We rent survey aircraft to surveyors, quarry operators and farm advisers. We need a fixed-wing mapping drone that photographs straight down for an hour. Customers fly it after a day's training, off stony ground and wet grass, in dust and frost but not in rain. It has to come down by itself in a small clearing without harming the camera. Between rentals we change damaged parts ourselves.

It must work with what we own. Our catapult's carriage has two forks 91 mm apart and 3.5 mm thick, for necks of 7 mm and heads up to 12 mm. Our usual camera weighs 0.48 kg; its body is 113 × 65 × 36 mm, with a lens 62 mm across and 36 mm long. Our chargers take four-cell lithium packs. Surveys are flown at about 17 m/s.

The maker is a small aircraft firm with machining, sheet work, thermoforming, laminating, printing and joinery. Outside suppliers do moulding in plastic, rubber and foam, casting, springs, circuit boards and coatings.

| Target | Value |
|---|---|
| Volume | 150 a year |
| Payload | 0.8 kg |
| Time in the air | 60 min |
| Supply and mean draw | 14.8 V, 200 W |
| Take-off mass with usual camera | at most 3.5 kg |
| Catapult's pull | 456 N in all |
| Case, inside, aircraft taken apart | 850 × 550 × 290 mm |
| Air temperature | −20 to +40 °C |
| Rigging | one person, no tools, 10 min |
| Cost to build, without camera | at most €4,500 |
| Tooling | at most €80,000 |

# The design

An hour at 200 W is 200 Wh. A four-cell pack of 16 Ah holds 14.8 × 16 = 237 Wh and weighs 1.2 kg, more than a third of the aircraft. I place it first, on the centreline, with the camera ahead of it and the motor behind.

**A wing that goes into the case**

A conventional tail sits about 2.5 mean chords behind the wing, here some 700 mm, on a boom with another joint and control runs through it. I choose a tailless swept wing with a reflexed section and two elevons. The span is 1,380 mm and the area about 0.4 m². At 3.17 kg and 17 m/s the lift coefficient is 31.1 / (177 × 0.4) = 0.44, which is comfortable.

The wings part from a body 279 mm wide. Each panel is about 570 × 482 mm with its key, and the carbon joiner, 756 mm long, is the longest piece in the case.

At 5 g each wing lifts at most 78 N, centred some 250 mm outside the root. That is 19.5 N m on a 10 × 8 mm tube of 58 mm³ section modulus, or 336 MPa, against some 800 that a tube of lengthwise carbon fibre bears. The joiner enters a socket in each wing, and a sintered nylon tie passes the bending on to a swept 6 mm spar. Expanded polypropylene is steam-moulded round all three. Ribs and film would be lighter, but a customer's thumb goes through film. A key near the leading edge sets the incidence. Its barbs should let go at about 100 N, so that a hard landing unplugs the wing before it breaks it.

**Coming down**

A belly landing needs a long approach and drags the lens over stones. I use a 1.6 m parachute instead. With the lid in the belly, the aircraft hangs and lands on its back, lens uppermost.

With a drag coefficient between 0.8 and 1.2 it sinks at 5.6 to 4.6 m/s, which is 50 to 33 J. A foam pad under the cover bears on camera and battery with about 6,200 mm². At 0.4 MPa it pushes with 2,480 N and takes 50 J in 20 mm, or the 61 J of a 0.8 kg payload in 25 mm. Foam turns solid once it is crushed by some 60%, so 25 mm of travel needs 42 mm. The cover is high enough to leave that at the pad's rear end, where it is thinnest; a cover 20 mm lower would leave 22 mm, solid after 13. Drop tests must settle the grade of foam.

At 17 m/s the open canopy pulls about 177 Pa × 2.0 m² × 1.2 = 425 N. I design for 456 N, which is 14.7 g on 3.17 kg. This shock must not reach a servo. It goes from a 4 mm stainless pin into a milled aluminium block, then the bay frame, two plywood longerons and the joiner sleeve. Taken at mid-slot over 7.5 mm, the pin sees 456 × 7.5 / 4 = 855 N mm, or 140 MPa. The frame's ears are glued to the longerons over 12 × 18 mm each, at 1.1 MPa.

After touchdown a servo draws the pin 12 mm, so that wind cannot drag the aircraft. Its 0.35 N m on an 8 mm crank gives 44 N. If friction costs half the bridle's pull, that frees it against about 90 N.

A second servo latches the lid. If the packed canopy pushes with 20 N at 14 mm, and friction is 0.3, the arm needs 0.08 N m; the servo gives 0.15 lasting.

**Skins and fittings on a small tool budget**

Glass laminate would make a lighter, stiffer body, but each shell takes hours of handwork, and this customer will buy spare shells. I vacuum-form the hull from 1.2 mm ASA and the cover from high-impact ABS, which stays tough in frost. Thin sheet needs help, so a 2 mm birch floor, longerons, a bulkhead and a 3 mm firewall, all laser-cut, carry the masses.

The fittings follow curved skins and differ from one another. Thirteen injection moulds at roughly €5,000 would take €65,000, and the eight foam moulds already need most of the budget. So these fittings are sintered in PA12, with 0.1 to 0.2 mm for glue.

The catapult takes two turned aluminium studs, screwed to bosses of the bay frame. Each carries 228 N. The battery's 177 N at 15 g goes through foam pads into the frame's front wall, or into a bulkhead tongue backed by the joiner sleeve.

**Propeller and elevons**

A pusher leaves the nose free for the pitot tube and the view free for the camera. An 11 × 8 inch propeller takes 0.42 N m standing at 10,100 rpm. The direct-drive motor gives 0.3 N m lasting and 0.5 at peak, so full throttle is for the climb after launch. Near 7,000 rpm the torque falls with the square of speed to 0.2 N m.

The blades fold, to stay clear of bridle and ground. Under the canopy, though, one can drop open and reach 43 mm past the cover's crown; a spring to hold it folded isn't in the model yet. At 11,000 rpm a 7 g blade, with its centre taken at 65 mm, pulls about 600 N on its M3 pivot. Each 2.45 mm cheek of the 7075 yoke then bears 300 / (3 × 2.45) = 41 MPa. The motor's two ball bearings carry the hub and yoke. The propeller sweeps 90 mm below the studs, so the motor may start only after the aircraft has left the rail.

Each elevon is 387 mm long and about 65 mm in chord. With a hinge coefficient of 0.3 at its full 25°, it needs 177 × 0.025 × 0.065 × 0.3 = 0.09 N m at 17 m/s. The servo's 16 mm arm and the 26.7 mm horn turn 0.15 N m lasting into 0.25. At twice the speed the need is 0.35, within the stalled 0.58 but not for long, so the autopilot must limit the throw there.

**Wires, assembly and repair**

Battery and motor leads run on the right with the power board; most signal leads gather at the autopilot on the left. Two 5 V, 5 A converters keep the elevons apart from the avionics. With their servos stalled they give 3 A and 3.7 A. If the battery dies, a four-cell backup pack of 0.3 Ah, ahead of the power board, feeds the avionics alone, so that the autopilot can still open the lid. Its 4.4 Wh run them for about an hour at 4 W, and the same chargers take it. It is plugged in first, so that the autopilot's start proves it. A lost battery opens the lid only in flight, not when someone pulls the plug on the ground. Wing leads end in an eight-way plug without a latch, on a slack loop, so a wing that lets go pulls its plug straight out.

Motor, servos, batteries, radios, receiver, parachute, carbon tubes and propeller blades are bought.

The bay frame, root ribs and release go into the hull first, then the motor group on its firewall, the floor with its boards, the longerons and the sleeve. Wings are built aside. In the field the joiner slides through, each wing is plugged in and clicked home, and the fins push on from behind. The cover hooks into rear slots and is held by three rubber cords. The wing servos are glued only round the rim, under taped fairings, so that they can be changed.

**Against the brief**

- *Volume:* 150 a year suits sintering, forming and laser cutting; met.
- *Payload, 0.8 kg:* not shown for landing; the trim is to be tested. The balance moves forward and should need about 6° of up elevon. Landing energy grows to about 61 J, which takes 25 mm of travel, all that 42 mm of foam gives. A larger canopy or a taller pad must bring a margin.
- *Landing without harm to the camera:* not shown. With the usual camera, 50 J takes 20 of the 25 mm that the pad can give at its rear end, but its push is 80 g, partly on the camera's screen. What that bears must be worked out, or the pad cut to clear it. The full payload leaves no travel to spare, so the height is still to be proved by drops with 0.8 kg aboard, which must also show that so tall a pad does not lean.
- *Small clearing:* a 5 m/s wind carries it about a metre for each metre of height, so the height of opening must still be worked out.
- *Repair:* wings, fins and cover come off, but the hull is glued to its frames. The buyer must say whether a cracked one may cost the whole body.
- *60 minutes:* 200 of 237 Wh leaves 16% in mild air. At −20 °C a cold pack gives about 70%, which is 166 Wh or 50 minutes, a miss. It must go in warm, so rentals in frost need an insulated bag with a 12 V heating mat, which runs from the car and holds the pack at 25 °C until it is fitted. The buyer has yet to agree to this bag, which is not modelled. A flight in frost must test whether the pack stays warm.
- *Supply and draw:* 14.8 V met; 200 W to be tested in flight, where the steep tail of the cover may cost some.
- *Mass:* 3.17 kg by my budget, with wing foam near 40 g a litre. The wings hold about four litres, so foam of 150 g would bring 3.61 kg and miss the limit. To be weighed.
- *Catapult:* the studs fit the forks, and their necks see 14 MPa. The nylon bosses and glued belly are to be proof-pulled at 456 N.
- *Case:* met. Body and both wings stack to about 237 mm, and the joiner leaves 94 mm of length.
- *Temperature:* to be tested, above all the glued joints and the battery in frost.
- *Dust and wet grass:* open. The belly inlet needs a mesh and the boards a coating, both still to be drawn.
- *Rigging:* no tools needed; the 10 minutes and the day's training are to be tested.
- *Cost and tooling:* not costed. Formed skins, sintered fittings and laser-cut plywood serve them. A priced parts list and quotes for the moulds must come before release.

Two weak spots must still be tested away. The opening shock holds only if the autopilot slows to 17 m/s first, and with a dead battery it has no elevons to do so. A slider on the canopy's lines softens faster openings; drop tests must size it. A dead battery also leaves the propeller without its brake, so the blades may still turn, unfolded, where the bridle streams past. Drops with the battery unplugged and the propeller windmilling must show that they do not catch it. No aircraft is released before both are settled. Two faults of size stay open. The fins end about 13 mm short of the cover's crown, so on flat ground they touch once the pad has crushed by that much. They slip off only rearward, and a straight blow has to bend them, so their tops must come down by 12 mm to clear the pad's full travel. The lens's front edge stands about 1.5 mm out of the sloping belly, so its surround must stand out further.

design.py (build123d, millimetres) builds the pieces and their assembly, and ends with product, the parts list, where each made piece names the folder of its shop programs. Its other words: bodies: what moves as one, the first standing still; joins: how the copies of a body hold; joints: a tree, each at 0 in the pose drawn; stops: copies that meet at the end of a range; loops: pins that close a linkage; cables: drawn only; order: each copy with the way it comes from, and how far; show: about six seconds of the product at work; along: threaded on before the wire is fixed; yearly: how many are made in a year; spec: the ratings, loads, sizes and flows of such a product; drives: what moves each axis; tools: tool points with their payload; balances: it walks, flies, swims or balances. Part 1 of 4:

FILE: design.py
"""X runs along the span toward the left wing, y aft from the nose, z up from the fin tips.
Skins, and what is bonded to them, have the aircraft's own origin; a handed piece is drawn for the left side."""

import functools
import math

from build123d import *


LEFT, RIGHT = 1, -1
SIDES = (LEFT, RIGHT)
BASE = (Align.CENTER, Align.CENTER, Align.MIN)
TOP = (Align.CENTER, Align.CENTER, Align.MAX)

# ---------------------------------------------------------------- lines of the airframe
CHORD_STATIONS = (0, 0.08, 0.25, 0.5, 0.78, 1)
# x, leading edge y, trailing edge y, leading edge z, lower and upper control heights at the chord stations
BODY_ROWS = [
    (0, 2, 483, 116.5, (104, 93, 72, 72, 80, 95), (132, 195, 216, 213, 197, 140)),
    (22, 3, 484, 116.5, (105, 94, 72, 73, 82, 96), (131, 194, 215, 212, 196, 139)),
    (40, 9, 471, 116.5, (106, 94, 73, 77, 92, 115), (130, 186, 208, 201, 175, 119)),
    (62, 29, 463, 116.5, (107, 93, 77, 86, 102, 115), (129, 166, 192, 178, 147, 119)),
    (84, 58, 455, 116.5, (109, 97, 90, 97, 106, 115), (127, 154, 166, 154, 136, 119)),
    (104, 90, 448, 117, (111, 104, 100, 101, 108, 115), (124, 140, 150, 143, 130, 119)),
    (124, 122, 444, 117, (113, 108, 103, 103, 108, 115), (122, 136, 145, 139, 127, 119)),
]
# x, leading edge y, trailing edge y, leading edge z, trailing edge z, depth below the chord, height above it
WING_ROWS = [
    (150, 150, 457, 118, 116.5, 11.5, 22),
    (190, 181, 470, 118.5, 117.5, 11, 16),
    (240, 215, 487, 119, 118.5, 10.5, 13.5),
    (310, 246, 510, 119.5, 119.5, 10.5, 12.5),
    (390, 280, 536, 120, 120, 10.5, 11.5),
    (470, 315, 562, 120.5, 121, 9.5, 10.5),
    (540, 344, 585, 121, 122, 9, 10),
    (585, 367, 600, 122, 123, 8.5, 9),
    (620, 399, 612, 123.5, 124, 8, 7.5),
    (650, 442, 621, 125.5, 126, 7, 6.5),
    (673, 494, 621, 130, 130, 4.5, 4.5),
    (686, 544, 610, 133, 133, 3, 3),
    (690, 574, 597, 135, 135, 2, 2),
]
AIRFOIL_BELOW = (0.4, 0.85, 1.05, 1.02, 0.85, 0)
AIRFOIL_ABOVE = (0.28, 0.77, 0.93, 0.59, 0.18, 0)  # reflexed, so that the aircraft cruises with its elevons near neutral
WING_EDGE = 3  # thickness of the trailing edge
LAST_ROW, NOSE_U, TAIL_U = len(BODY_ROWS) + len(WING_ROWS) - 1, 6, 12
BODY_STATIONS = [k / 2 for k in range(15)]
WING_STATIONS = [k / 2 for k in range(11, 2 * LAST_ROW + 1)]
SEAM_Z, SEAM_GAP = 117, 0.2  # hull to cover, and the motor's axis
SHEET, WALL = 1.2, 1
BOND = 0.2  # glue line, and the play of sintered pieces
EDGE = 0.3  # lead-in chamfers
ROOT_X, ROOT_BEND_Y, ROOT_END = 139.4, 320, (121, 445)
ROOT_GAP = 0.3
BODY_TAIL = [(111, 445), (44, 468.5), (23, 480), (0, 482)]
TIP_SEAM_START = (568, 354)  # the seam ends square to the leading edge
TIP_SEAM = [(563, 365), (585, 391), (608, 423), (627, 463), (638, 505), (642, 550), (643, 590), (642, 630)]

# ---------------------------------------------------------------- belly
LENS_Y, LENS_Z, LENS_D, SURROUND_D, SURROUND_BORE = 96, 85, 62, 72, 65
SURROUND_RIM, SURROUND_WALL = 1.5, 1.2  # inside the hull
STUD_X, STUD_Y, STUD_SEAT_Z, STUD_BOSS_Z = 45.5, 154.5, 75.5, 82
STUD_D, STUD_NECK_D, STUD_H, STUD_FLANGE = 12, 7, 7, 1.5
STUD_GUSSET = (2.8, 11)  # thickness and height
LID_HALF, LID_FRONT, LID_REAR, LID_GAP = 80, 163, 328, 0.7
LID_PIVOT, LID_OPEN = (LID_REAR + 2 * LID_GAP, 78.1), 90  # the hull's edge, over which the lid tips
LIP_W, LIP_T, LIP_Y, LIP_EYE = 24, 2, (312, 335), (317, 84)
LID_RIB_YS, LID_RIB_T, LID_RIB_H, LID_SPINE_H = (177, 237, 297), 1.6, 5, 8
INLET_HALF, INLET_FRONT, INLET_REAR = 10.5, 337, 365
SIGHT_X, SIGHT_Y, SIGHT = -19, 155, 5
LATCH_Y, LATCH_Z, LATCH_HOLE_D, LATCH_OPEN = 156, 79.1, 8, 90
STRIKE_R, STRIKE_D, STRIKE_H = 14, 5, 0.8  # the boss on which the arm rides up, clear of hull and lid
LATCH_LEAN = 1.6  # the slope of the belly, so that the arm lies flat on the lid
ROUTED_R = 1.6
PITOT_D, PITOT_WALL, PITOT_Z, PITOT_TIP, PITOT_L = 3, 0.5, 108, -25, 48
CORD_D, CORD_HOLE_D, CORD_HOLE_Z, PEG_D = 2.5, 3, 113, 5
PEG_FLANGE, PEG_H = (9, 1), 5.2
NOSE_CORD = ((-14, 14), (0, 138))  # x of its two holes; x and z of its peg
SIDE_CORD = ((86, 101), (82, 145))
STRIP_W, STRIP_Z = 7, (112.8, 123.5)
STRIP_LIP = 8  # how far it reaches over the cover

# ---------------------------------------------------------------- inside the body
PLY, FLOOR_Z, FLOOR_HALF = 2, 109, 100
DECK_Z = FLOOR_Z + PLY
FLOOR_WINDOWS = [((49, 75), (197, 267)), ((83, 94), (197, 267)), ((49, 75), (281, 324)), ((83, 94), (281, 318)), ((-75, -49), (243, 311)),
                 ((-94, -83), (243, 311)), ((-75, -49), (172, 229)), ((-84, -49), (337, 353))]
BAY_HALF, BAY_FRONT, BAY_REAR, BAY_WALL, BAY_BEAM, BAY_CORNER = 78, 166, 329.5, 1.2, 3, 10
BAY_FLANGE = 1.4
ROOF_Z, ROOF_T, ROOF_LEDGE = 106, 0.25, (2.5, 1)
RIB_T, RIB_BOSS_WALL = 2, 1.8
JOINER_Y, JOINER_Z, JOINER_D, JOINER_BORE, JOINER_HALF = 367, 118, 10, 8, 378
SOCKET_D, SOCKET_BORE, SOCKET_X = 12, 10.1, (136, 382)
LONGERON_X, LONGERON_TOP, LONGERON_FOOT, LONGERON_EYE_R = 41.5, 135, 94, 11
CHEEK_X, CHEEK_T, EAR_REAR, EAR_Z = 39.4, 2, 175, (80, 129)  # where the bay frame is glued to their flanks
BULKHEAD_Y = JOINER_Y - SOCKET_D / 2 - PLY  # its tongue bears on the joiner sleeve
FIREWALL_Y, FIREWALL_T, TRAY_Z, TRAY_T = 458, 3, 98, PLY
BULKHEAD_HALF, FIREWALL_HALF, TRAY_HALF, TRAY_TAB, MOTOR_LEADS_X = 68, 36, 17, 12, -26
BATTERY, STRAP_W, STRAP_T, TONGUE_W, TONGUE_H = (75, 180, 45), 20, 1.2, 40, 16
BATTERY_Y, BATTERY_PAD = (BAY_FRONT + BULKHEAD_Y) / 2, (40, 16, 8)  # the pads take packs 177 to 185 long; both at one end trim the balance
CRUSH_W, CRUSH_Y, CRUSH_BRIDGE, CRUSH_DRAFT = 32, (80, 320), (130, 170, 180), 3
STRAP_YS = (190, 302)  # close to the cross walls of the bay, which carry the floor
CAMERA, CAMERA_X, CAMERA_Z, CAMERA_STRAP_X, CAMERA_STRAP_W = (113, 65, 36), 4.5, 121, 44, 16
CRADLE_WALL, CRADLE_H, CRADLE_GRIP = 6, 20, 0.5
CRADLE_Y = (LENS_Y - CAMERA[1] / 2 - CRADLE_WALL, LENS_Y + CAMERA[1] / 2 + CRADLE_WALL)
GNSS_ANTENNA, GNSS_ANTENNA_Y, GROUND_PLANE = (35, 35, 9), 391, (70, 60, 0.3)
STAND_TOP, STAND_DECK, STAND_T, STAND_LEG, STAND_FOOT_Y = 148, (32, 48, 1.2), 1.6, 5, 428  # the antenna's face is level with camera and battery
RECEIVER, RECEIVER_AT = (40, 55, 10), (68, 325)
BACKUP, BACKUP_AT = (22, 50, 22), (-90, 195)  # feeds the avionics when the battery is dead; clear of the way of the battery's plug
CONTROLLER, CONTROLLER_Y = (26, 52, 10), 408
CONTROLLER_TOP, TERMINAL_Y = TRAY_Z + TRAY_T + CONTROLLER[2], CONTROLLER_Y - CONTROLLER[1] / 2 + 5
BOARD_T, BOARD_CORNER, BOARD_HOLE_D, BOARD_INSET, FLOOR_NUT_H = 1.6, 3, 2.7, 4, 2
DAMPER_D, DAMPER_H, DAMPER_HEAD = 6.5, 5, (4.5, 1.5)
AUTOPILOT, AUTOPILOT_AT, AUTOPILOT_Z = (52, 92), (70, 232), DECK_Z + DAMPER_H
POWER_BOARD, POWER_BOARD_AT, POWER_BOARD_Z = (52, 90), (-70, 277), DECK_Z + FLOOR_NUT_H
# where the plugs stand, from the middle of each board
AUTOPILOT_PORTS = {"latch": (-11, -41), "release": (-1, -41), "camera": (10, -41), "pitot": (9, -26), "power": (-21.5, -25), "elevons": (-21.5, 24),
                   "modem": (21.5, 14), "left": (21.5, 28), "right": (-11, 41), "motor": (-1, 41), "receiver": (10, 41)}
POWER_PORTS = {"battery": (0, -30), "motor": (0, 30), "autopilot": (23, -27), "elevons": (23, 9), "backup": (-18, -5)}
XT30 = (10.2, 5.2, 6), 9  # the grip of the backup pack's plug, and the height of its upright socket
XT60, XT60_PITCH, XT60_REACH, POWER_D = (15.5, 8, 8), 7.2, 16.5, 3.6  # the plug's grip, its poles, from the pads to the socket's mouth, and its wire
WIRE_D = {2: 1.3, 3: 1.3, 4: 1.2, 5: 1, 6: 0.9}  # by the number of wires in a loom
# the grips of JST plugs, and the height of their sockets
PH3, PH4, PH6 = ((7.8, 4.5, 2.5), 6), ((9.8, 4.5, 2.5), 6), ((13.8, 4.5, 2.5), 6)
GH3, GH4, GH5, GH_SOCKET = (5, 4.2, 3), (6.25, 4.2, 3), (7.5, 4.2, 3), 4.25
GH_WIRE_D = 1  # the thickest wire that a JST GH contact takes

# parachute release
RELEASE_Y, RELEASE_Z, RELEASE_TRAVEL, RELEASE_PIN_D, RELEASE_PLAY, RELEASE_LEAD = SIGHT_Y, 95, 12, 4, 0.04, 0.6
BLOCK_X, BLOCK_Y, BLOCK_Z, BLOCK_FOOT_X, BLOCK_GUIDE_Y = (-39, -11.2), (137.5, 160), (90, 100), -31, 150.5
BLOCK_SCREWS, BLOCK_COUNTERBORE = [(-26.5, 142), (-15.7, 142)], (6, 3.2)
INSERT_HOLE = (4, 6.5)  # takes an M3 heat-set insert, its melt and the end of the block's screw
CRANK_SCREW_L, CRANK_CLEAR = 5, 1.2  # the crank's screw, and the room over its tip
BLOCK_SLOT_W, BLOCK_SLOT_Y, BLOCK_MOUTH = 7.5, 147.5, 1.2
SOLE_X, SOLE_FRONT, SOLE_CORNER = (-38, -4), 134, 3  # spreads the load of the block's posts over the belly
BUSH, BUSH_FIT, BUSH_PLAY = (5.5, 6), 0.03, 0.03  # ISO 3547 plain bearings, one at each end of the pin's guide
SPOOL_D, SPOOL_FLANGE, SPOOL_GROOVE, RELEASE_NOSE = 8, 1.5, 3.9, 27.5  # the groove takes the head of an ISO 4762 M2 screw
SPOOL_W = 2 * SPOOL_FLANGE + SPOOL_GROOVE
WINDOW_W, SILL_Z, SILL_R = 21, 84, 3  # a finger passes the window in the bay's wall, and the bridle runs over its round sill
RING_BORE, RING_WIRE, BRIDLE_D = 12, 3, 2.5
BRIDLE_PIN, BRIDLE_PIN_AT, BRIDLE_LUG = (5, 16), (320.5, 98), (4, 6.5)  # each lug's thickness, and its reach round the pin

# ---------------------------------------------------------------- servos: 23 x 12 x 27 case, output along z
SERVO_X, SERVO_W, SERVO_H, SERVO_TOWER = (-6, 17), 12, 24, (11, 3)
SERVO_TAB_X, SERVO_TAB_Z, SERVO_SCREWS = (-11, 22), (-6, -4), (-8.5, 19.5)
SPLINE_D, SPLINE_TOP = 4.8, 7
ARM_Z, ARM_T, ARM_HUB_D, ARM_TIP_D = 6.5, 2, 7, 5
LATCH_ARM_HOLES, WING_ARM_HOLES, CRANK_R = (8, 13, 18), (8, 12, 16), 8
ARM_R = WING_ARM_HOLES[-1]

# ---------------------------------------------------------------- wings
JOINER_LINE = (1.2, 3)  # the groove under the socket: its width, and the foam that stays whole above it
SPAR_D, SPAR_CROSS_X, SPAR_START, SPAR_L, SPAR_SWEEP, SPAR_RISE = 6, 238, 56, 355, 13, 3.4  # from where its line crosses the socket's
TIE_X, TIE_W, TIE_WALL, TIE_WEB = (298, 374), 5, 1.5, 1.2
KEY_Y, KEY_Z, KEY_W, KEY_DEPTH, KEY_TAB_Z = 180, (112, 122), 18, 12, (108.5, 110)
KEY_REACH, KEY_TONGUE, KEY_SLIT, KEY_FLOAT = 13.5, 2.5, 0.6, 1.5  # the rib's slot is longer than the key, for the shrinkage of the foam
KEY_PRONG, KEY_PRONG_ROOT, KEY_BARB, KEY_RAMP = 3.8, 8.5, 1, 0.7  # the barbs hold about 100 N; the catapult's throw pulls 45
KEY_TANG, KEY_TANG_Z = (32, 10), (117, 119.5)  # the reach of the anchor in the foam, and the width of its end
# the eight-way MPX connector at each wing's root, and the pocket that takes the slack of the wing's leads
ROOT_PLUG, ROOT_PLUG_AT, ROOT_POCKET_X, ROOT_POCKET_Z = (21, 8, 10), (324, 119.5), 225, (112, 124.5)
HINGE_SWEEP, HINGE_RISE, HINGE_AT, ELEVON_X, ELEVON_THROW = 15.5, 0.7, (224, 422, 122), (224, 597), 25
HINGE_GAP, HINGE_VEE, ELEVON_GAP = 1.2, 13.5, 1.8
TAPE_W, TAPE_T, TAPE_SLOPE = 20, 0.2, 4
ROD_X, ROD_D, ROD_FRONT, ROD_REAR, ROD_STUB, ROD_L = 277.5, 2, (321, 104), (438, 96), 4.5, 130
CONNECTOR_D, CONNECTOR_L, CONNECTOR_HOLE_Z, CONNECTOR_FLOOR, CONNECTOR_STUD = 6, 7.5, 3, 1.8, (2, 3.6)
CLIP_GROOVE = (1.5, 0.5, 2.1)  # DIN 6799 1.5: diameter, width, and its distance from the shoulder
HORN_T, HORN_L, HORN_FOOT_Z, HORN_SLOPE, HORN_EYE = 1.8, 40, 110.5, 6, 2.3
FAIRING_X, FAIRING_Y, FAIRING_T, FAIRING_SEAT_Z = (238, 291), (295, 346), 0.5, 108.8
BLISTER_X, BLISTER_R, BLISTER_SINK, BLISTER_NOSE = 277, 11, 1.5, (297, 16)
LEAD_Y, LEAD_Z, LEAD_BEND, LEAD_D, GROOVE_W = 283, 118, (249, 10.5), 3, 3.4
MODEM, MODEM_AT, MODEM_LEAD_X = (52, 30, 9), (182, 259, 111.5), 168
AERIAL, AERIAL_AT = (64, 5), (334, 317, 115)
PATCH_T, AERIAL_COVER_D = 0.25, 84
MODEM_COVER_X, MODEM_COVER_Y = (141, 222), (229, 287)
MODEM_SEAT = ((200, 261, 108), (-2, -2))  # a point, and the tilts about x and y
AERIAL_SEAT = ((334, 317, 110.3), (-2.5, -1.5))

# ---------------------------------------------------------------- fins
FIN_X = 203.5
# the fin's wire spar: a hairpin whose nose plugs into the socket, and whose legs run out into both blades
FIN_WIRE_D, FIN_WIRE_R, FIN_NOSE_Y, FIN_NOSE_Z, FIN_FLAT_Y = 1.5, 3, 426, 119, 442
FIN_LOWER_LEG, FIN_UPPER_LEG = (15, 50, 112), (34, 47, 76)  # each one's straight run, its bend, and its length beyond
# leading edge y and z, trailing edge y and z, thickness
FIN_ROWS = [
    (589, 0, 593, 2, 3.4), (560, 0, 587, 13, 4), (528, 7, 577, 28, 4.5), (500, 22, 567, 47, 5), (479, 46, 557, 69, 5.5), (460, 77, 547, 96, 6.5),
    (441, 104, 540, 122, 7), (434, 122, 535, 145, 7),
    (452, 148, 532, 163, 6.5), (485, 176, 533, 180, 5), (518, 194, 537, 192, 4), (537, 200, 541, 199, 3.4),  # top
]
FIN_SECTION = ((0, 0), (0.02, 0.45), (0.1, 0.8), (0.33, 1), (0.65, 0.82), (1, 0.35))  # share of the chord, share of the thickness
FIN_EDGE = 3.1  # the thinnest that foam fills
FIN_SOCKET_W, FIN_SOCKET_Y, FIN_SOCKET_Z, FIN_SOCKET_ROOF = 9, (423, 436, 460), (109.5, 114, 128), 1.5
MAGNET, FIN_PINCH = (5, 3), 5.6  # the gap between the ridges that bite into the fin

# ---------------------------------------------------------------- propeller drive
MOUNT, MOUNT_R, MOUNT_BORE, MOUNT_SCREW_GRID, MOUNT_SINK_D = (38, 32, 4), 5, 9, (30, 24), 6.8
MOTOR_SCREWS = [(12.5, 0), (0, 9.5), (-12.5, 0), (0, -9.5)]  # the 19 x 25 cross of 35 mm outrunners
MOTOR_D, MOTOR_L, MOTOR_BASE, SHAFT_D, SHAFT_L, SHAFT_FLAT = 35, 40, 6, 5, 49, 4
MOUNT_Y = FIREWALL_Y + FIREWALL_T
MOTOR_Y = MOUNT_Y + MOUNT[2]
HUB_Y = MOTOR_Y + MOTOR_L
HUB_D, HUB_L, HUB_FLANGE, HUB_BORE_L, HUB_SCREW_Z = 12, 12, (16, 5.5), 9.7, 3.7
HUB_STUD, HUB_THREAD_L, STUD_LEAD, HUB_WASHER = (6, 19), 10, 0.7, (12, 6.4, 1.6)
DRIVE_PIN, DRIVE_PIN_R, DRIVE_PIN_HOLE_L, DRIVE_PIN_FIT = (2, 8), 5.5, 4, 0.02
YOKE_Y = HUB_Y + HUB_L
YOKE, YOKE_BOSS_D, PIVOT_X, PIVOT_Z = (51, 13, 10), 16, 21, 6
BLADE_ROOT, BLADE_PLAY, BLADE_FOLD, BLADE_PITCH = 8, 0.1, 90, 203  # 11 x 8 inch folding blades with 8 mm roots
FORK_W, FORK_R = BLADE_ROOT + BLADE_PLAY, 1.6
FORK_FLOOR = PIVOT_Z - FORK_W / 2
# radius, chord, thickness, sweep back
BLADE_ROWS = [(34, 12, 5, 0), (44, 18, 3.6, 0), (58, 21, 2.8, 0), (76, 22, 2.3, 0), (96, 20, 1.9, 0), (114, 16.5, 1.5, 0), (128, 12, 1.2, 1), (136, 7, 1, 3), (139, 2.5, 0.8, 4.5)]
SPINNER_D, SPINNER_L, SPINNER_NOSE, SPINNER_THREAD, SPINNER_BORE_L, SPINNER_BAR_D, SPINNER_BAR_Z = 15, 14, 5.5, 8.5, 10.5, 2.5, 9


# ================================================================ the lofted skin
def faired(points, s):
    """The point at s of the cubic B-spline that these points control; it starts at the first and ends at the last."""
    k = max(min(int(s), len(points) - 2), 0)
    t = s - k
    padded = [[2 * a - b for a, b in zip(*points[:2])], *points, [2 * b - a for a, b in zip(*points[-2:])]]
    weights = ((1 - t) ** 3, 3 * t**3 - 6 * t**2 + 4, -3 * t**3 + 3 * t**2 + 3 * t + 1, t**3)
    return tuple(sum(v * w for v, w in zip(values, weights)) / 6 for values in zip(*padded[k:k + 4]))


@functools.cache
def loft_net():
    """Control points of the half span, one list for each place round the section: lower trailing edge, nose, upper trailing edge."""
    rows = list(BODY_ROWS)
    for x, front, rear, z_front, z_rear, below, above in WING_ROWS:
        low = [z_front + (z_rear - z_front - WING_EDGE / 2) * t - below * f for t, f in zip(CHORD_STATIONS, AIRFOIL_BELOW)]
        high = [z_front + (z_rear - z_front + WING_EDGE / 2) * t + above * f for t, f in zip(CHORD_STATIONS, AIRFOIL_ABOVE)]
        rows.append((x, front, rear, z_front, low, high))
    rows = [(-row[0], *row[1:]) for row in rows[2:0:-1]] + rows
    shares = (*CHORD_STATIONS[::-1], 0, *CHORD_STATIONS)
    return list(zip(*([(x, front + (rear - front) * t, z) for t, z in zip(shares, (*low[::-1], nose, *high))] for x, front, rear, nose, low, high in rows)))


@functools.cache
def rib_line(s):
    return [faired(line, s + 2) for line in loft_net()]


def skin(s, u):
    """The point of the skin at row s and place u round the section, and the outward normal there."""
    at = lambda ds, du: Vector(faired(rib_line(s + ds), u + du))
    return at(0, 0), (at(0.01, 0) - at(-0.01, 0)).cross(at(0, 0.01) - at(0, -0.01)).normalized()


def solve(value, target, start, end):
    """Where value, which rises from start to end, reaches target."""
    for _ in range(26):
        middle = (start + end) / 2
        start, end = (middle, end) if value(middle) < target else (start, middle)
    return start


@functools.cache
def row_at(x):
    return solve(lambda s: faired(loft_net()[0], s + 2)[0], abs(x), 0, LAST_ROW)


def skin_z(x, y, upper=False, depth=0):
    """Height of the lower or upper skin, or of a surface that lies depth inside it."""
    point, normal = skin(row_at(x), solve(lambda u: faired(rib_line(row_at(x)), u)[1], y, NOSE_U, TAIL_U * upper))
    return point.Z - depth / normal.Z


def on_nose(x, z):
    """The plane that touches the front of the body at x and z; its normal points out."""
    point, normal = skin(row_at(x), solve(lambda u: faired(rib_line(row_at(x)), u)[2], z, 4, 8))
    return sided(Plane(point, x_dir=normal.cross(Vector(0, 0, 1)), z_dir=normal), math.copysign(1, x))


def inner_point(s, u, depth):
    """The point that lies depth inside the skin, in the plane of its row."""
    point, normal = skin(s, u)
    across = Vector(0, normal.Y, normal.Z)
    return point - across * (depth / across.length**2)


def skin_section(s, depth=0, side=LEFT):
    """The section at row s, depth inside the skin. An inner one runs out past the trailing edge, and leaves the shell open there."""
    places = [k / 2 for k in range(2 * TAIL_U + 1)]
    if depth:
        places[0], places[-1] = -0.02, TAIL_U + 0.02
    points = [flipped(inner_point(s, u, depth), side) for u in places]
    return Wire([Edge.make_spline(points, parameters=places), Edge.make_line(points[-1], points[0])])


@functools.cache
def body_loft(depth=0):
    return Solid.make_loft([skin_section(s, depth, RIGHT) for s in BODY_STATIONS[:0:-1]] + [skin_section(s, depth) for s in BODY_STATIONS])


@functools.cache
def wing_loft():
    return Solid.make_loft([skin_section(s) for s in WING_STATIONS])


def room(lift=0):
    """What bonded pieces may fill inside the shells."""
    return body_loft(WALL + BOND).moved(Pos(0, 0, lift))


# ================================================================ small helpers
def flipped(vector, side):
    x, y, z = Vector(vector)
    return Vector(side * x, y, z)


def sided(plane, side):
    """The same place on the other side, for a piece that is symmetric about its own xz plane."""
    return Plane(flipped(plane.origin, side), x_dir=flipped(plane.x_dir, side), z_dir=flipped(plane.z_dir, side))


def handed(part, side):
    return part if side == LEFT else part.mirror(Plane.YZ)


def block(x, y, z, mode=Mode.ADD):
    """Adds or cuts a box between two values on each axis."""
    add(Solid.make_box(*(abs(b - a) for a, b in (x, y, z)), Plane((min(x), min(y), min(z)))), mode=mode)


def about(middle, width):
    return middle - width / 2, middle + width / 2


def pad(x, y, radius=0, mode=Mode.ADD):
    """Sketches a rectangle between two values on each axis."""
    with Locations((sum(x) / 2, sum(y) / 2)):
        width, height = abs(x[1] - x[0]), abs(y[1] - y[0])
        RectangleRounded(width, height, radius, mode=mode) if radius else Rectangle(width, height, mode=mode)


def both_halves(half):
    """The corners of a symmetric outline from those of its left half."""
    return [*half, *((-x, y) for x, y in half[::-1] if x)]


def polar(radius, degrees, centre=(0, 0)):
    return centre[0] + radius * math.cos(math.radians(degrees)), centre[1] + radius * math.sin(math.radians(degrees))


def point_of(radius):
    """The length of the point of a 118 degree drill."""
    return radius / math.tan(math.radians(59))


def turned(profile, mode=Mode.ADD):
    """Adds or cuts the solid of revolution about z of a profile of (radius, z)."""
    with BuildSketch(Plane.XZ) as half:
        Polygon(*profile, align=None)
    revolve(half.sketch, Axis.Z, mode=mode)


def tilted(seat):
    point, (about_x, about_y) = seat
    return Plane(Location(point, (about_x, about_y, 0)))


def board_screws(size, at=(0, 0)):
    return [(at[0] + i * (size[0] / 2 - BOARD_INSET), at[1] + j * (size[1] / 2 - BOARD_INSET)) for i in (-1, 1) for j in (-1, 1)]


# ================================================================ frames of the mechanisms, for the left side
UP, AFT = Vector(0, 0, 1), Vector(0, 1, 0)
HINGE = Plane(Location(HINGE_AT, HINGE_SWEEP) * Rot(0, -HINGE_RISE, 0))
ALONG_HINGE, ACROSS_HINGE = HINGE.x_dir, HINGE.y_dir
HINGE_L = (ELEVON_X[1] - ELEVON_X[0]) / ALONG_HINGE.X
TAPE_LAND = Plane(HINGE.location * Rot(-TAPE_SLOPE, 0, 0))
ARM_PIN, HORN_PIN = Vector(ROD_X, *ROD_FRONT), Vector(ROD_X, *ROD_REAR)
ROD_WAY = (HORN_PIN - ARM_PIN).normalized()
ROD_SKEW = math.degrees(math.asin(ROD_WAY.dot(ALONG_HINGE)))
WING_SERVO = Plane(ARM_PIN + HINGE.z_dir * ARM_R - ALONG_HINGE * (CONNECTOR_HOLE_Z + ARM_Z + ARM_T), x_dir=ACROSS_HINGE, z_dir=ALONG_HINGE)
WING_ARM = Plane(WING_SERVO.origin, x_dir=-HINGE.z_dir, z_dir=ALONG_HINGE)
ROD_SQUARE = ROD_WAY - ALONG_HINGE * ROD_WAY.dot(ALONG_HINGE)
ARM_CONNECTOR = Plane(ARM_PIN - ALONG_HINGE * CONNECTOR_HOLE_Z, x_dir=ROD_SQUARE, z_dir=ALONG_HINGE)
HORN_CONNECTOR = Plane(HORN_PIN + ALONG_HINGE * CONNECTOR_HOLE_Z, x_dir=-ROD_SQUARE, z_dir=-ALONG_HINGE)
HORN = Plane(HORN_PIN + ALONG_HINGE * (CONNECTOR_HOLE_Z + HORN_T / 2), x_dir=ACROSS_HINGE, z_dir=HINGE.z_dir)
HORN_FOOT = Plane(Location((0, 0, HORN_FOOT_Z - HORN_PIN.Z), (0, -HORN_SLOPE, 0)))
SPAR_TIE = Plane(Location((SPAR_CROSS_X, JOINER_Y, JOINER_Z), (SPAR_RISE, 0, 0)))  # socket and spar lie in this plane
SPAR_IN_TIE = Plane(polar(SPAR_START, SPAR_SWEEP), x_dir=UP, z_dir=polar(1, SPAR_SWEEP))
SPAR = Plane(SPAR_TIE.location * SPAR_IN_TIE.location)
LATCH_SERVO = Plane(Location((0, LATCH_Y, LATCH_Z), (180 - LATCH_LEAN, 0, 0)))
LATCH_ARM = Plane(LATCH_SERVO.origin, x_dir=-LATCH_SERVO.y_dir, z_dir=LATCH_SERVO.z_dir)
CRANK_SWING = math.degrees(math.asin(RELEASE_TRAVEL / 2 / CRANK_R))
SPOOL_X = BLOCK_X[0] - SPOOL_W / 2
CRANK_RISE = CRANK_R * (1 - math.cos(math.radians(CRANK_SWING)))
RELEASE_SERVO = Plane((SPOOL_X - RELEASE_TRAVEL / 2, RELEASE_Y - CRANK_R + CRANK_RISE / 2, RELEASE_Z + SPOOL_D / 2 + 2 * BOND + ARM_Z + ARM_T), x_dir=(-1, 0, 0), z_dir=-UP)
RELEASE_ARM = Plane(RELEASE_SERVO.origin, x_dir=(*polar(1, 90 - CRANK_SWING), 0), z_dir=-UP)
CRANK_PIN = RELEASE_ARM.from_local_coords((CRANK_R, 0, 0))
CRANK_TIP_Z = RELEASE_SERVO.origin.Z - ARM_Z - ARM_T + CRANK_SCREW_L
BUSH_XS = BLOCK_X[0], SIGHT_X - BLOCK_SLOT_W / 2 - BUSH[1]
RING_X, RING_Y, REAR_LEG_X = SIGHT_X + RING_WIRE / 2, RELEASE_Y + (RING_BORE - RELEASE_PIN_D) / 2, SIGHT_X - RING_WIRE / 2
REAR_LEG = [(REAR_LEG_X, BAY_FRONT + 10), (0, BRIDLE_PIN_AT[0] - 30)]


def on_motor_axis(y):
    return Plane((0, y, SEAM_Z), x_dir=(1, 0, 0), z_dir=AFT)


def upright(y):
    """A plane across the body at y, with x and z as they are; it extrudes forward."""
    return Plane.XZ.offset(-y)


def root_line(inset=0):
    """The edges along which wing and body meet, from ahead of the nose to the trailing edge, inset toward the centre."""
    run, drop = ROOT_END[1] - ROOT_BEND_Y, ROOT_X - ROOT_END[0]
    radius = (run**2 + drop**2) / (2 * drop)
    centre, turn = (ROOT_X - radius, ROOT_BEND_Y), math.degrees(math.asin(run / radius))
    arc = [polar(radius - inset, a, centre) for a in (0, turn / 2, turn)]
    return (ROOT_X - inset, -20), arc


@functools.cache
def body_plan(grow=0):
    """The trimmed outline of hull and cover, from above."""
    front, arc = root_line(-grow)
    with BuildSketch() as plan:
        with BuildLine():
            Polyline((0, front[1]), front, arc[0])
            ThreePointArc(*arc)
            Polyline(arc[-1], *((x, y + grow) for x, y in BODY_TAIL), (0, front[1]))
        make_face()
        mirror(about=Plane.YZ)
    return plan.sketch


def prism(sketch):
    return Solid.extrude(sketch.face(), UP * 200)


def inlet_corners():
    return [(-INLET_HALF, INLET_FRONT), (INLET_HALF, INLET_FRONT), (0, INLET_REAR)]


def cord_holes():
    return [on_nose(x, CORD_HOLE_Z) for x in (*NOSE_CORD[0], *(side * x for side in SIDES for x in SIDE_CORD[0]))]


def peg_places():
    (x, z) = SIDE_CORD[1]
    return [on_nose(*NOSE_CORD[1]), on_nose(x, z), on_nose(-x, z)]


# ================================================================ body
@functools.cache
def body_shell():
    with BuildPart() as shell:
        add(body_loft())
        add(body_loft(WALL), mode=Mode.SUBTRACT)
        extrude(body_plan(), 250, dir=UP, mode=Mode.INTERSECT)
    return shell.part


def hull_openings():
    """Lid, lens, cooling inlet, sight hole of the release, latch, and the bosses of the studs."""
    with BuildSketch() as openings:
        pad(about(0, 2 * (LID_HALF + LID_GAP)), (LID_FRONT - LID_GAP, LID_PIVOT[0]), ROUTED_R)
        pad(about(SIGHT_X, SIGHT), about(SIGHT_Y, SIGHT), ROUTED_R)
        Polygon(*inlet_corners(), align=None)
        fillet([v for v in openings.vertices() if v.Y > INLET_FRONT - 1], ROUTED_R)
        for at, d in (((0, LENS_Y), SURROUND_D + 2 * BOND), ((0, LATCH_Y), LATCH_HOLE_D), *(((side * STUD_X, STUD_Y), STUD_D + 2 * BOND) for side in SIDES)):
            with Locations(at):
                Circle(d / 2)
    return openings.sketch


def make_hull():
    with BuildPart() as hull:
        add(body_shell())
        split(bisect_by=Plane.XY.offset(SEAM_Z), keep=Keep.BOTTOM)
        extrude(hull_openings(), SEAM_Z, dir=UP, mode=Mode.SUBTRACT)
        with Locations(*cord_holes()):
            Cylinder(CORD_HOLE_D / 2, 6, mode=Mode.SUBTRACT)
        with Locations(Plane((0, 0, PITOT_Z), z_dir=AFT)):
            Cylinder(PITOT_D / 2 + BOND / 2, 30, mode=Mode.SUBTRACT)
    return hull.part


def make_top_cover():
    with BuildPart() as cover:
        add(body_shell())
        split(bisect_by=Plane.XY.offset(SEAM_Z + SEAM_GAP), keep=Keep.TOP)
        with Locations(*peg_places()):
            Cylinder(PEG_D / 2 + BOND / 2, 6, mode=Mode.SUBTRACT)
    return cover.part


def crush_pad_blank():
    """The crush pad before its arch is cut."""
    with BuildPart() as blank:
        with BuildSketch(Plane.XY.offset(CAMERA_Z + CAMERA[2] + 3 * BOND)):
            pad(about(0, CRUSH_W), CRUSH_Y, 6)
        extrude(amount=60, taper=CRUSH_DRAFT)
        add(body_loft(WALL + BOND / 2), mode=Mode.INTERSECT)
    return blank.part


def crush_pad_arch():
    front, rear, top = CRUSH_BRIDGE
    with BuildPart() as arch:
        with BuildSketch(Plane.YZ):
            Polygon((front - 2, top - 30), (rear + 2, top - 30), (rear - 2, top), (front + 2, top), align=None)
        extrude(amount=CRUSH_W, both=True)
    return arch.part


def make_crush_pad():
    """The aircraft lands on its back, with 33 to 50 J, or up to 61 J with a payload of 0.8 kg."""
    with BuildPart() as crush:
        add(crush_pad_blank())
        add(crush_pad_arch(), mode=Mode.SUBTRACT)
    return crush.part


def strike_place():
    """The tip of the boss that lies on the latch arm; z points out of the belly."""
    return Plane(LATCH_ARM.location * Pos(STRIKE_R, 0, ARM_Z - BOND / 4))


def make_parachute_lid():
    with BuildPart() as lid:
        add(body_shell())
        block(about(0, 2 * LID_HALF), (LID_FRONT, LID_REAR), (0, FLOOR_Z), Mode.INTERSECT)
        with Locations(strike_place()):
            Cylinder(STRIKE_D / 2 + BOND / 2, 10, mode=Mode.SUBTRACT)
    return lid.part


@functools.cache
def lid_ribs(grow=0):
    """The cross ribs and the spine that stand on the inside of the lid."""
    with BuildSketch() as cross:
        for y in LID_RIB_YS:
            pad(about(0, 2 * (BAY_HALF - 2 + grow)), about(y, LID_RIB_T + 2 * grow))
    with BuildSketch() as spine:
        pad(about(0, LID_RIB_T + 2 * grow), (strike_place().origin.Y, LIP_EYE[0]))
        with Locations((0, strike_place().origin.Y)):
            Circle(STRIKE_D / 2 + 1 + grow)
    with BuildPart() as ribs:
        for plan, height in ((cross, LID_RIB_H), (spine, LID_SPINE_H)):
            add(Part() + [Solid.extrude(face, UP * FLOOR_Z) - room(height + grow) for face in plan.sketch.faces()])
    return ribs.part


def make_lid_frame():
    """Stiffens the lid, and hooks its rear over the hull's edge. Unlatched, the lid tips into the airflow, slips out, and draws the canopy by this eye."""
    r = STRIKE_D / 2
    with BuildPart() as frame:
        block(about(0, LIP_W), LIP_Y, (0, FLOOR_Z))
        add(room(BAY_FLANGE + BOND), mode=Mode.INTERSECT)
        block(about(0, LIP_W), (LIP_Y[0], BAY_REAR - BOND), (0, FLOOR_Z))
        add(room(BAY_FLANGE + BOND + LIP_T), mode=Mode.SUBTRACT)
        add(lid_ribs())
        with Locations(Plane((0, *LIP_EYE), z_dir=(1, 0, 0))):
            Cylinder(3.5, 3)
            Cylinder(1.4, 3, mode=Mode.SUBTRACT)
        add(room(), mode=Mode.INTERSECT)
        with Locations(strike_place()):
            Cone(r, r / 3, STRIKE_H, align=TOP)
        with Locations(strike_place().offset(-STRIKE_H)):
            Cylinder(r, 3, align=TOP)
    return frame.part


def make_bay_frame():
    """Walls of the parachute bay, with the hard points of studs, release, servos and bridle, and the battery's front stop."""
    outer = BAY_HALF + BAY_WALL
    front_face, rear_face = BAY_FRONT - BAY_BEAM, BAY_REAR + BAY_BEAM
    (gusset_t, gusset_h), (lug_t, lug_r), (pin_y, pin_z) = STUD_GUSSET, BRIDLE_LUG, BRIDLE_PIN_AT
    boss_w, boss_front, rib_face = STUD_D + 2, STUD_Y - 8, ROOT_X - RIB_T - BOND / 2
    arm = [(BAY_HALF, 0), (rib_face, 0), (rib_face, SEAM_Z + 2), (FLOOR_HALF + 12, SEAM_Z + 2), (FLOOR_HALF, FLOOR_Z), (BAY_HALF, FLOOR_Z)]
    servo_seats = [Plane(servo.location * Pos(x, 0, SERVO_TAB_Z[1])) for servo in (LATCH_SERVO, RELEASE_SERVO) for x in SERVO_SCREWS]
    with BuildPart() as frame:
        # walls, with the notch in which the lid's lip swings
        block((-outer, outer), (front_face, rear_face), (0, FLOOR_Z))
        block(about(0, LIP_W + 3 * BOND), (BAY_REAR, rear_face), (0, LID_PIVOT[1] + 10), Mode.SUBTRACT)
        # gluing flange, which is also the ledge of the lid
        with BuildSketch() as flange:
            pad(about(0, 2 * LID_HALF + 14), (STUD_Y - 9, BAY_REAR + 6), 5)
        add(prism(flange.sketch) - room(BAY_FLANGE))
        # hard points, on a doubled strip of the flange
        with BuildSketch() as strip:
            pad((-outer, outer), (STUD_Y - 9, front_face))
            pad(SOLE_X, (SOLE_FRONT, STUD_Y), SOLE_CORNER)
        add(prism(strip.sketch) - room(2 * BAY_FLANGE))
        for side in SIDES:
            block(about(side * STUD_X, boss_w), (boss_front, front_face), (0, STUD_BOSS_Z))
            with BuildSketch(*(Plane.YZ.offset(x) for x in about(side * STUD_X, boss_w - gusset_t))):
                Polygon((boss_front, STUD_BOSS_Z), (front_face, STUD_BOSS_Z), (front_face, STUD_BOSS_Z + gusset_h), align=None)
            extrude(amount=gusset_t / 2, both=True)
            # the front wall runs on to the root rib; a cheek behind the rear wall is glued to the longeron
            with BuildSketch(upright(BAY_FRONT)):
                Polygon(*[(side * x, z) for x, z in arm][::side], align=None)
            extrude(amount=BAY_BEAM, dir=-AFT)
            block(about(side * CHEEK_X, CHEEK_T), (rear_face, BULKHEAD_Y - 6), (0, FLOOR_Z))
        # the posts of the release block, braced to the wall beside the ring, the pier on which its back bears, and the stop of its pin
        for (x, y), way in zip(BLOCK_SCREWS, (-1, 1)):
            with Locations((x, y)):
                Cylinder(4, BLOCK_Z[0], align=BASE)
            block((x + way * 1.5, x + way * 4), (y, front_face), (0, BLOCK_Z[0]))
        block((BLOCK_X[0], SIGHT_X - WINDOW_W / 2), (BLOCK_Y[1], front_face), (0, FLOOR_Z))
        pin_stop = BLOCK_X[0] - SPOOL_W - RELEASE_TRAVEL
        block((pin_stop - 3, pin_stop), (RELEASE_Y - 3, front_face), about(RELEASE_Z, 6))
        for x, y, z in (seat.origin for seat in servo_seats):
            block(about(x, 4.6), (y - 2.4, front_face), (z - 7.5 if z > BLOCK_Z[1] else 0, z + 0.2))
        add(room(), mode=Mode.INTERSECT)
        with Locations(*((side * STUD_X, STUD_Y, STUD_SEAT_Z) for side in SIDES)):
            Cylinder(STUD_D / 2, STUD_BOSS_Z - STUD_SEAT_Z, align=BASE)
            Cylinder(1.7, 20, mode=Mode.SUBTRACT)
            with Locations((0, 0, STUD_BOSS_Z - STUD_SEAT_Z)):
                Cylinder(4, gusset_h, align=BASE, mode=Mode.SUBTRACT)
        with BuildSketch():
            pad((-BAY_HALF, BAY_HALF), (BAY_FRONT, BAY_REAR), BAY_CORNER)
        extrude(amount=FLOOR_Z, mode=Mode.SUBTRACT)
        # the ledge of the bay's roof
        with BuildSketch(Plane.XY.offset(ROOF_Z)):
            pad((-BAY_HALF, BAY_HALF), (BAY_FRONT, BAY_REAR), BAY_CORNER)
            offset(amount=-ROOF_LEDGE[0], mode=Mode.SUBTRACT)
        extrude(amount=-ROOF_LEDGE[1])
        # the front wall rises through the floor as the battery's stop, between two ears that are glued to the longerons
        block(about(0, 2 * CHEEK_X), (front_face, BAY_FRONT), (FLOOR_Z, EAR_Z[1]))
        with BuildSketch(*(Plane.YZ.offset(side * CHEEK_X) for side in SIDES)):
            Polygon((front_face, EAR_Z[0]), (BAY_FRONT, EAR_Z[0]), (EAR_REAR, EAR_Z[0] + EAR_REAR - BAY_FRONT), (EAR_REAR, EAR_Z[1]), (front_face, EAR_Z[1]), align=None)
        extrude(amount=CHEEK_T / 2, both=True)
        # lugs of the pin round which the bridle's rear leg turns
        with BuildSketch(*(Plane.YZ.offset(x) for x in about(0, BRIDLE_PIN[1] - lug_t))):
            pad((pin_y - lug_r, rear_face), (pin_z - lug_r, FLOOR_Z + lug_r), lug_r - 1)
            pad((pin_y - lug_r, rear_face), (ROOF_Z, FLOOR_Z + lug_r), mode=Mode.SUBTRACT)
            with Locations(BRIDLE_PIN_AT):
                Circle(BRIDLE_PIN[0] / 2 + 0.75 * BOND, mode=Mode.SUBTRACT)
        extrude(amount=lug_t / 2, both=True)
        # ways for the bridle and the latch, and the seats of the servos
        block(about(SIGHT_X, SIGHT), about(SIGHT_Y, SIGHT), (0, FLOOR_Z), Mode.SUBTRACT)
        with BuildSketch(upright(BAY_FRONT)):
            pad(about(SIGHT_X, WINDOW_W), (SILL_Z - SILL_R, ROOF_Z - ROOF_LEDGE[1]))
        extrude(amount=BAY_BEAM, dir=-AFT, mode=Mode.SUBTRACT)
        with Locations(Plane((SIGHT_X, BAY_FRONT - SILL_R, SILL_Z - SILL_R), z_dir=(1, 0, 0))):
            Cylinder(SILL_R - 0.01, WINDOW_W + 1)
        block(BLOCK_X, BLOCK_Y, BLOCK_Z, Mode.SUBTRACT)
        with Locations((0, LATCH_Y, 0)):
            Cylinder(SERVO_TOWER[0] / 2 + 0.5, LATCH_Z, align=BASE, mode=Mode.SUBTRACT)
        with Locations(*servo_seats):
            Box(4.8, SERVO_W, 1, align=TOP, mode=Mode.SUBTRACT)
            Cylinder(0.85, 6.5, align=BASE, mode=Mode.SUBTRACT)
        # a step under the nose of the release servo's inner seat lets the crank's screw pass
        block(about(CRANK_PIN.X, RELEASE_TRAVEL), (SOLE_FRONT, RELEASE_Y + 2), (BLOCK_Z[1], CRANK_TIP_Z + CRANK_CLEAR), Mode.SUBTRACT)
        with Locations(*((*at, BLOCK_Z[0]) for at in BLOCK_SCREWS)):
            Cylinder(INSERT_HOLE[0] / 2, INSERT_HOLE[1], align=TOP, mode=Mode.SUBTRACT)
    return frame.part


def make_bay_roof():
    """A smooth film that shuts the bay off from straps, screws and boards."""
    with BuildPart() as roof:
        with BuildSketch():
            pad((BOND - BAY_HALF, BAY_HALF - BOND), (BAY_FRONT + BOND, BAY_REAR - BOND), BAY_CORNER)
            for side in SIDES:
                pad(about(side * CHEEK_X, CHEEK_T + 3 * BOND), (BAY_FRONT, EAR_REAR + 2 * BOND), mode=Mode.SUBTRACT)
        extrude(amount=ROOF_T)
    return roof.part


def make_root_rib(side):
    """Closes the body's shoulder, and takes the joiner sleeve, the wing's key and the socket of its leads."""
    (outer_front, outer_arc), (inner_front, inner_arc) = root_line(), root_line(RIB_T)
    (plug_y, plug_z), (plug_w, plug_h, plug_l) = ROOT_PLUG_AT, ROOT_PLUG
    key_slot = about(KEY_Y, KEY_W + 2 * KEY_FLOAT), (KEY_Z[0] - BOND, KEY_Z[1] + BOND)
    plug_slot = about(plug_y, plug_w + BOND), about(plug_z, plug_h + BOND)
    walled = lambda span: (span[0] - RIB_BOSS_WALL, span[1] + RIB_BOSS_WALL)
    with BuildPart() as rib:
        with BuildSketch():
            with BuildLine():
                Polyline(inner_arc[0], inner_front, outer_front, outer_arc[0])
                ThreePointArc(*outer_arc)
                Line(outer_arc[-1], inner_arc[-1])
                ThreePointArc(*inner_arc)
            make_face()
            pad((SOCKET_X[0] - 10, SOCKET_X[0] - 0.5), about(JOINER_Y, SOCKET_D + 6))
            pad((0, ROOT_X), (0, ROOT_END[1] - 14), mode=Mode.INTERSECT)
        extrude(amount=200)
        for slot, reach in ((key_slot, KEY_REACH), (plug_slot, plug_l / 2)):
            block((ROOT_X - reach, ROOT_X - 1), *map(walled, slot))
        add(room(), mode=Mode.INTERSECT)
        with BuildSketch(Plane.YZ):
            with Locations((JOINER_Y, JOINER_Z)):
                Circle(SOCKET_D / 2 + BOND / 2)
            pad(*key_slot)
            pad(*plug_slot)
            pad((KEY_Y + 18, KEY_Y + 68), (DECK_Z - 2, DECK_Z + 23), 6)
            pad((KEY_Y + 73, plug_y - 17), (DECK_Z - 2, DECK_Z + 18), 6)
            pad((JOINER_Y + 14, JOINER_Y + 38), about(SEAM_Z + 0.5, 6), 2.5)
        extrude(amount=ROOT_X + 1, mode=Mode.SUBTRACT)
    return handed(rib.part, side)


def make_slot_strip(side):
    """The black strip on the hull's trailing edge, whose lip takes the rear edge of the cover."""
    (x1, y1), (x0, y0) = BODY_TAIL[:2]
    edge = lambda x, ahead: (x, y0 + (y1 - y0) * (x - x0) / (x1 - x0) - ahead)
    with BuildPart() as strip:
        with BuildSketch(Plane.XY.offset(STRIP_Z[0])):
            Polygon(edge(x0 + 4, -2), edge(x0 + 4, 1), edge(x1 - 25, STRIP_W), (x1 + 5, y1 - STRIP_W), (ROOT_END[0] - 1, y1), (ROOT_END[0] - 1, y1 + 2), (x1, y1 + 2), align=None)
        extrude(amount=SEAM_Z - STRIP_Z[0], dir=UP)
        with BuildSketch(Plane.XY.offset(SEAM_Z)):
            Polygon(edge(x0 + 20, -2), edge(x0 + 20, STRIP_LIP), edge(x1 - 2, STRIP_LIP), edge(x1 - 2, -2), align=None)  # lip
        extrude(amount=STRIP_Z[1] - SEAM_Z, dir=UP)
        add(body_loft(-BOND) & prism(body_plan(BOND)), mode=Mode.SUBTRACT)
    return handed(strip.part, side)


def make_nose_block():
    """Holds the pitot tube."""
    with BuildPart() as nose:
        block(about(0, 14), (0, 15), (PITOT_Z - 4, SEAM_Z + 5))
        add(room(), mode=Mode.INTERSECT)
        with Locations(Plane((0, 0, PITOT_Z), z_dir=AFT)):
            Cylinder(PITOT_D / 2 + BOND / 2, 40, mode=Mode.SUBTRACT)
    return nose.part


def make_lens_surround():
    """A rim that follows the belly, on a thin tube that reaches the floor."""
    with BuildPart() as surround:
        Cylinder(SURROUND_D / 2, FLOOR_Z, align=BASE)
        add(room(SURROUND_RIM).moved(Pos(0, -LENS_Y, 0)), mode=Mode.SUBTRACT)
        Cylinder(SURROUND_BORE / 2 + SURROUND_WALL, FLOOR_Z, align=BASE)
        Hole(SURROUND_BORE / 2)
        add(body_loft(-2 * BOND).moved(Pos(0, -LENS_Y, 0)), mode=Mode.INTERSECT)
    return surround.part


def make_tube(d, bore, length):
    with BuildPart() as tube:
        with BuildSketch():
            Circle(d / 2)
            Circle(bore / 2, mode=Mode.SUBTRACT)
        extrude(amount=length)
    return tube.part


def make_pitot_tube():
    return make_tube(PITOT_D, PITOT_D - 2 * PITOT_WALL, PITOT_L)


def make_catapult_stud():
    """A spool whose neck the fork of the catapult's carriage takes; tapped M3."""
    r, neck = STUD_D / 2, STUD_NECK_D / 2
    with BuildPart() as stud:
        turned([(1.5, 0), (r, 0), (r, STUD_FLANGE), (neck, STUD_FLANGE), (neck, STUD_H - STUD_FLANGE), (r, STUD_H - STUD_FLANGE), (r, STUD_H - EDGE), (r - EDGE, STUD_H), (1.5, STUD_H)])
    return stud.part

def make_cord_peg():
    """Comes through the cover from inside; z = 0 is the face of its flange."""
    with BuildPart() as peg:
        Cylinder(PEG_FLANGE[0] / 2, PEG_FLANGE[1], align=TOP)
        Cylinder(PEG_D / 2, PEG_H, align=BASE)
        chamfer(peg.edges().sort_by(Axis.Z)[-1], EDGE)
    return peg.part


def make_rubber_cord(holes, peg, side=LEFT):
    """A shock cord, knotted inside the hull at both ends, with a turn round its peg on the cover."""
    eye, lift = on_nose(*peg), CORD_D / 2 + 0.7
    eye_r = PEG_D / 2 + CORD_D / 2 + 0.3
    with BuildPart() as cord:
        with Locations(eye.offset(lift + 0.3)):
            Torus(eye_r, CORD_D / 2 + 0.25)
        for x, way in zip(holes, (1, -1)):
            hole = on_nose(x, CORD_HOLE_Z)
            end = eye.from_local_coords((way * eye_r, 0, lift + 0.3))
            between = [on_nose(x + (end.X - x) * t, CORD_HOLE_Z + (peg[1] - CORD_HOLE_Z) * t).offset(lift).origin for t in (0.25, 0.45, 0.7)]
            start, bend = hole.offset(-WALL - 2.5).origin, hole.offset(0.6).origin
            with BuildLine() as path:
                Line(start, bend)
                Spline(bend, *between, end, tangents=(hole.z_dir, end - between[-1]))
            with BuildSketch(hole.offset(-WALL - 2.5)):
                Circle(CORD_D / 2)
            sweep(path=path.line)
            with Locations(start):
                Sphere(CORD_D * 0.9)
    return handed(cord.part, side)


# ---------------------------------------------------------------- plywood frames
def belly_line(half, y, steps=8):
    """Points of the hull's inside across the body at y, half a glue line clear of it."""
    return [(x, skin_z(x, y, depth=WALL + BOND / 2)) for k in range(-steps, steps + 1) for x in [half * k / steps]]


def longeron_tabs():
    return (STRAP_YS[0] + 18, STRAP_YS[0] + 38), (BAY_REAR + BAY_BEAM + BOND, JOINER_Y)


def make_longeron():
    """Stands on the floor beside the battery, and carries the weight and the canopy's pull from the bay to the joiner sleeve. Drawn in y and z."""
    front_tab, rear_tab = longeron_tabs()
    eye = JOINER_Y, JOINER_Z
    with BuildPart() as longeron:
        with BuildSketch():
            with Locations(eye):
                Circle(LONGERON_EYE_R)
            pad((0, BULKHEAD_Y + PLY + BOND), (0, FLOOR_Z), mode=Mode.SUBTRACT)
            Polygon((BAY_FRONT - BAY_BEAM, DECK_Z), (JOINER_Y, DECK_Z), polar(LONGERON_EYE_R, 80, eye), (BAY_REAR, LONGERON_TOP), (STRAP_YS[0] + 40, LONGERON_TOP), (BAY_FRONT - BAY_BEAM, EAR_Z[1]), align=None)
            for span in (front_tab, rear_tab):
                pad(span, (FLOOR_Z, DECK_Z))
            pad((rear_tab[0], BULKHEAD_Y - 6), (LONGERON_FOOT, FLOOR_Z))
            with Locations(eye):
                Circle(SOCKET_D / 2 + BOND, mode=Mode.SUBTRACT)
        extrude(amount=PLY)
    return longeron.part


def make_equipment_floor():
    with BuildPart() as floor:
        with BuildSketch():
            Polygon(*both_halves([(58, CRADLE_Y[0] - 7), (68, CRADLE_Y[0]), (70, 114), (FLOOR_HALF - 8, CRADLE_Y[1]), (FLOOR_HALF, BAY_FRONT), (FLOOR_HALF, 322), (FLOOR_HALF - 10, BULKHEAD_Y + PLY)]), align=None)
            with Locations((0, LENS_Y)):
                Circle(SURROUND_BORE / 2, mode=Mode.SUBTRACT)
            pad((-80, 80), (CRADLE_Y[1], BAY_FRONT - BAY_BEAM), 2, Mode.SUBTRACT)
            pad(about(0, 2 * CHEEK_X), (CRADLE_Y[1], BAY_FRONT + BOND), mode=Mode.SUBTRACT)
            pad(about(0, TONGUE_W + BOND), (BULKHEAD_Y - BOND / 2, BULKHEAD_Y + PLY), mode=Mode.SUBTRACT)
            for side in SIDES:
                for y in STRAP_YS:
                    pad(about(side * (BATTERY[0] / 2 + 1), 3), about(y, STRAP_W + 2), mode=Mode.SUBTRACT)
                pad(about(side * CAMERA_STRAP_X, CAMERA_STRAP_W + 2), about(CRADLE_Y[0] - 1, 3), mode=Mode.SUBTRACT)
                pad((side * 42, side * 62), (70, 122), 6, Mode.SUBTRACT)
                pad(about(side * CHEEK_X, CHEEK_T + 3 * BOND), (CRADLE_Y[1], EAR_REAR + 2 * BOND), mode=Mode.SUBTRACT)
                for span in longeron_tabs():
                    pad(about(side * LONGERON_X, PLY + BOND), (span[0] - BOND / 2, span[1] + BOND / 2), mode=Mode.SUBTRACT)
            # windows, which leave strips over the walls of the bay
            pad(about(0, BATTERY[0] - 16), (STRAP_YS[0] + 14, STRAP_YS[1] - 14), 8, Mode.SUBTRACT)
            pad(about(0, BATTERY[0] - 22), (BAY_REAR + 6, BULKHEAD_Y - 6), 6, Mode.SUBTRACT)
            for x, y in FLOOR_WINDOWS:
                pad(x, y, 4, Mode.SUBTRACT)
            with Locations(*board_screws(AUTOPILOT, AUTOPILOT_AT), *board_screws(POWER_BOARD, POWER_BOARD_AT)):
                Circle(BOARD_HOLE_D / 2, mode=Mode.SUBTRACT)
        extrude(amount=PLY)
    return floor.part


def make_battery_pad():
    with BuildPart() as cushion:
        with BuildSketch():
            pad(about(0, BATTERY_PAD[0]), (0, BATTERY_PAD[1]), 2)
        extrude(amount=BATTERY_PAD[2])
    return cushion.part


def make_bulkhead():
    """Carries the rear of the floor and stops the battery; the cooling air passes under its arch."""
    belly = belly_line(BULKHEAD_HALF, BULKHEAD_Y + PLY)
    with BuildPart() as bulkhead:
        with BuildSketch():
            with BuildLine():
                Spline(*belly)
                Polyline(belly[-1], (BULKHEAD_HALF, FLOOR_Z), (-BULKHEAD_HALF, FLOOR_Z), belly[0])
            make_face()
            pad(about(0, TONGUE_W), (FLOOR_Z - 4, DECK_Z + TONGUE_H), 2)
            pad(about(0, 28), (70, TRAY_Z - 5), 4, Mode.SUBTRACT)
            pad(about(0, TRAY_TAB + BOND), about(TRAY_Z + TRAY_T / 2, TRAY_T + BOND), mode=Mode.SUBTRACT)
        extrude(amount=PLY)
    return bulkhead.part


def make_firewall():
    belly = belly_line(FIREWALL_HALF, MOUNT_Y, 6)
    with BuildPart() as firewall:
        with BuildSketch():
            with BuildLine():
                Spline(*belly)
                Polyline(belly[-1], (FIREWALL_HALF, SEAM_Z + 5), (20, SEAM_Z + 18), (-20, SEAM_Z + 18), (-FIREWALL_HALF, SEAM_Z + 5), belly[0])
            make_face()
            pad(about(0, TRAY_TAB + BOND), about(TRAY_Z + TRAY_T / 2, TRAY_T + BOND), mode=Mode.SUBTRACT)
            for side in SIDES:
                pad(about(side * MOTOR_LEADS_X, 7), about(SEAM_Z, 13), 3, Mode.SUBTRACT)
            with Locations((0, SEAM_Z)):
                Circle(9, mode=Mode.SUBTRACT)
                with GridLocations(*MOUNT_SCREW_GRID, 2, 2):
                    Circle(1.7, mode=Mode.SUBTRACT)
        extrude(amount=FIREWALL_T)
    return firewall.part


def make_controller_tray():
    """Braces the firewall against the bulkhead."""
    with BuildPart() as tray:
        with BuildSketch():
            pad(about(0, 2 * TRAY_HALF), (BULKHEAD_Y + PLY, FIREWALL_Y))
            pad(about(0, TRAY_TAB), (BULKHEAD_Y, MOUNT_Y))
            pad(about(0, TRAY_HALF), about(CONTROLLER_Y, CONTROLLER[1] - 16), 5, Mode.SUBTRACT)
            pad(about(0, TRAY_HALF), (BULKHEAD_Y + 8, CONTROLLER_Y - CONTROLLER[1] / 2), 5, Mode.SUBTRACT)
        extrude(amount=TRAY_T)
    return tray.part
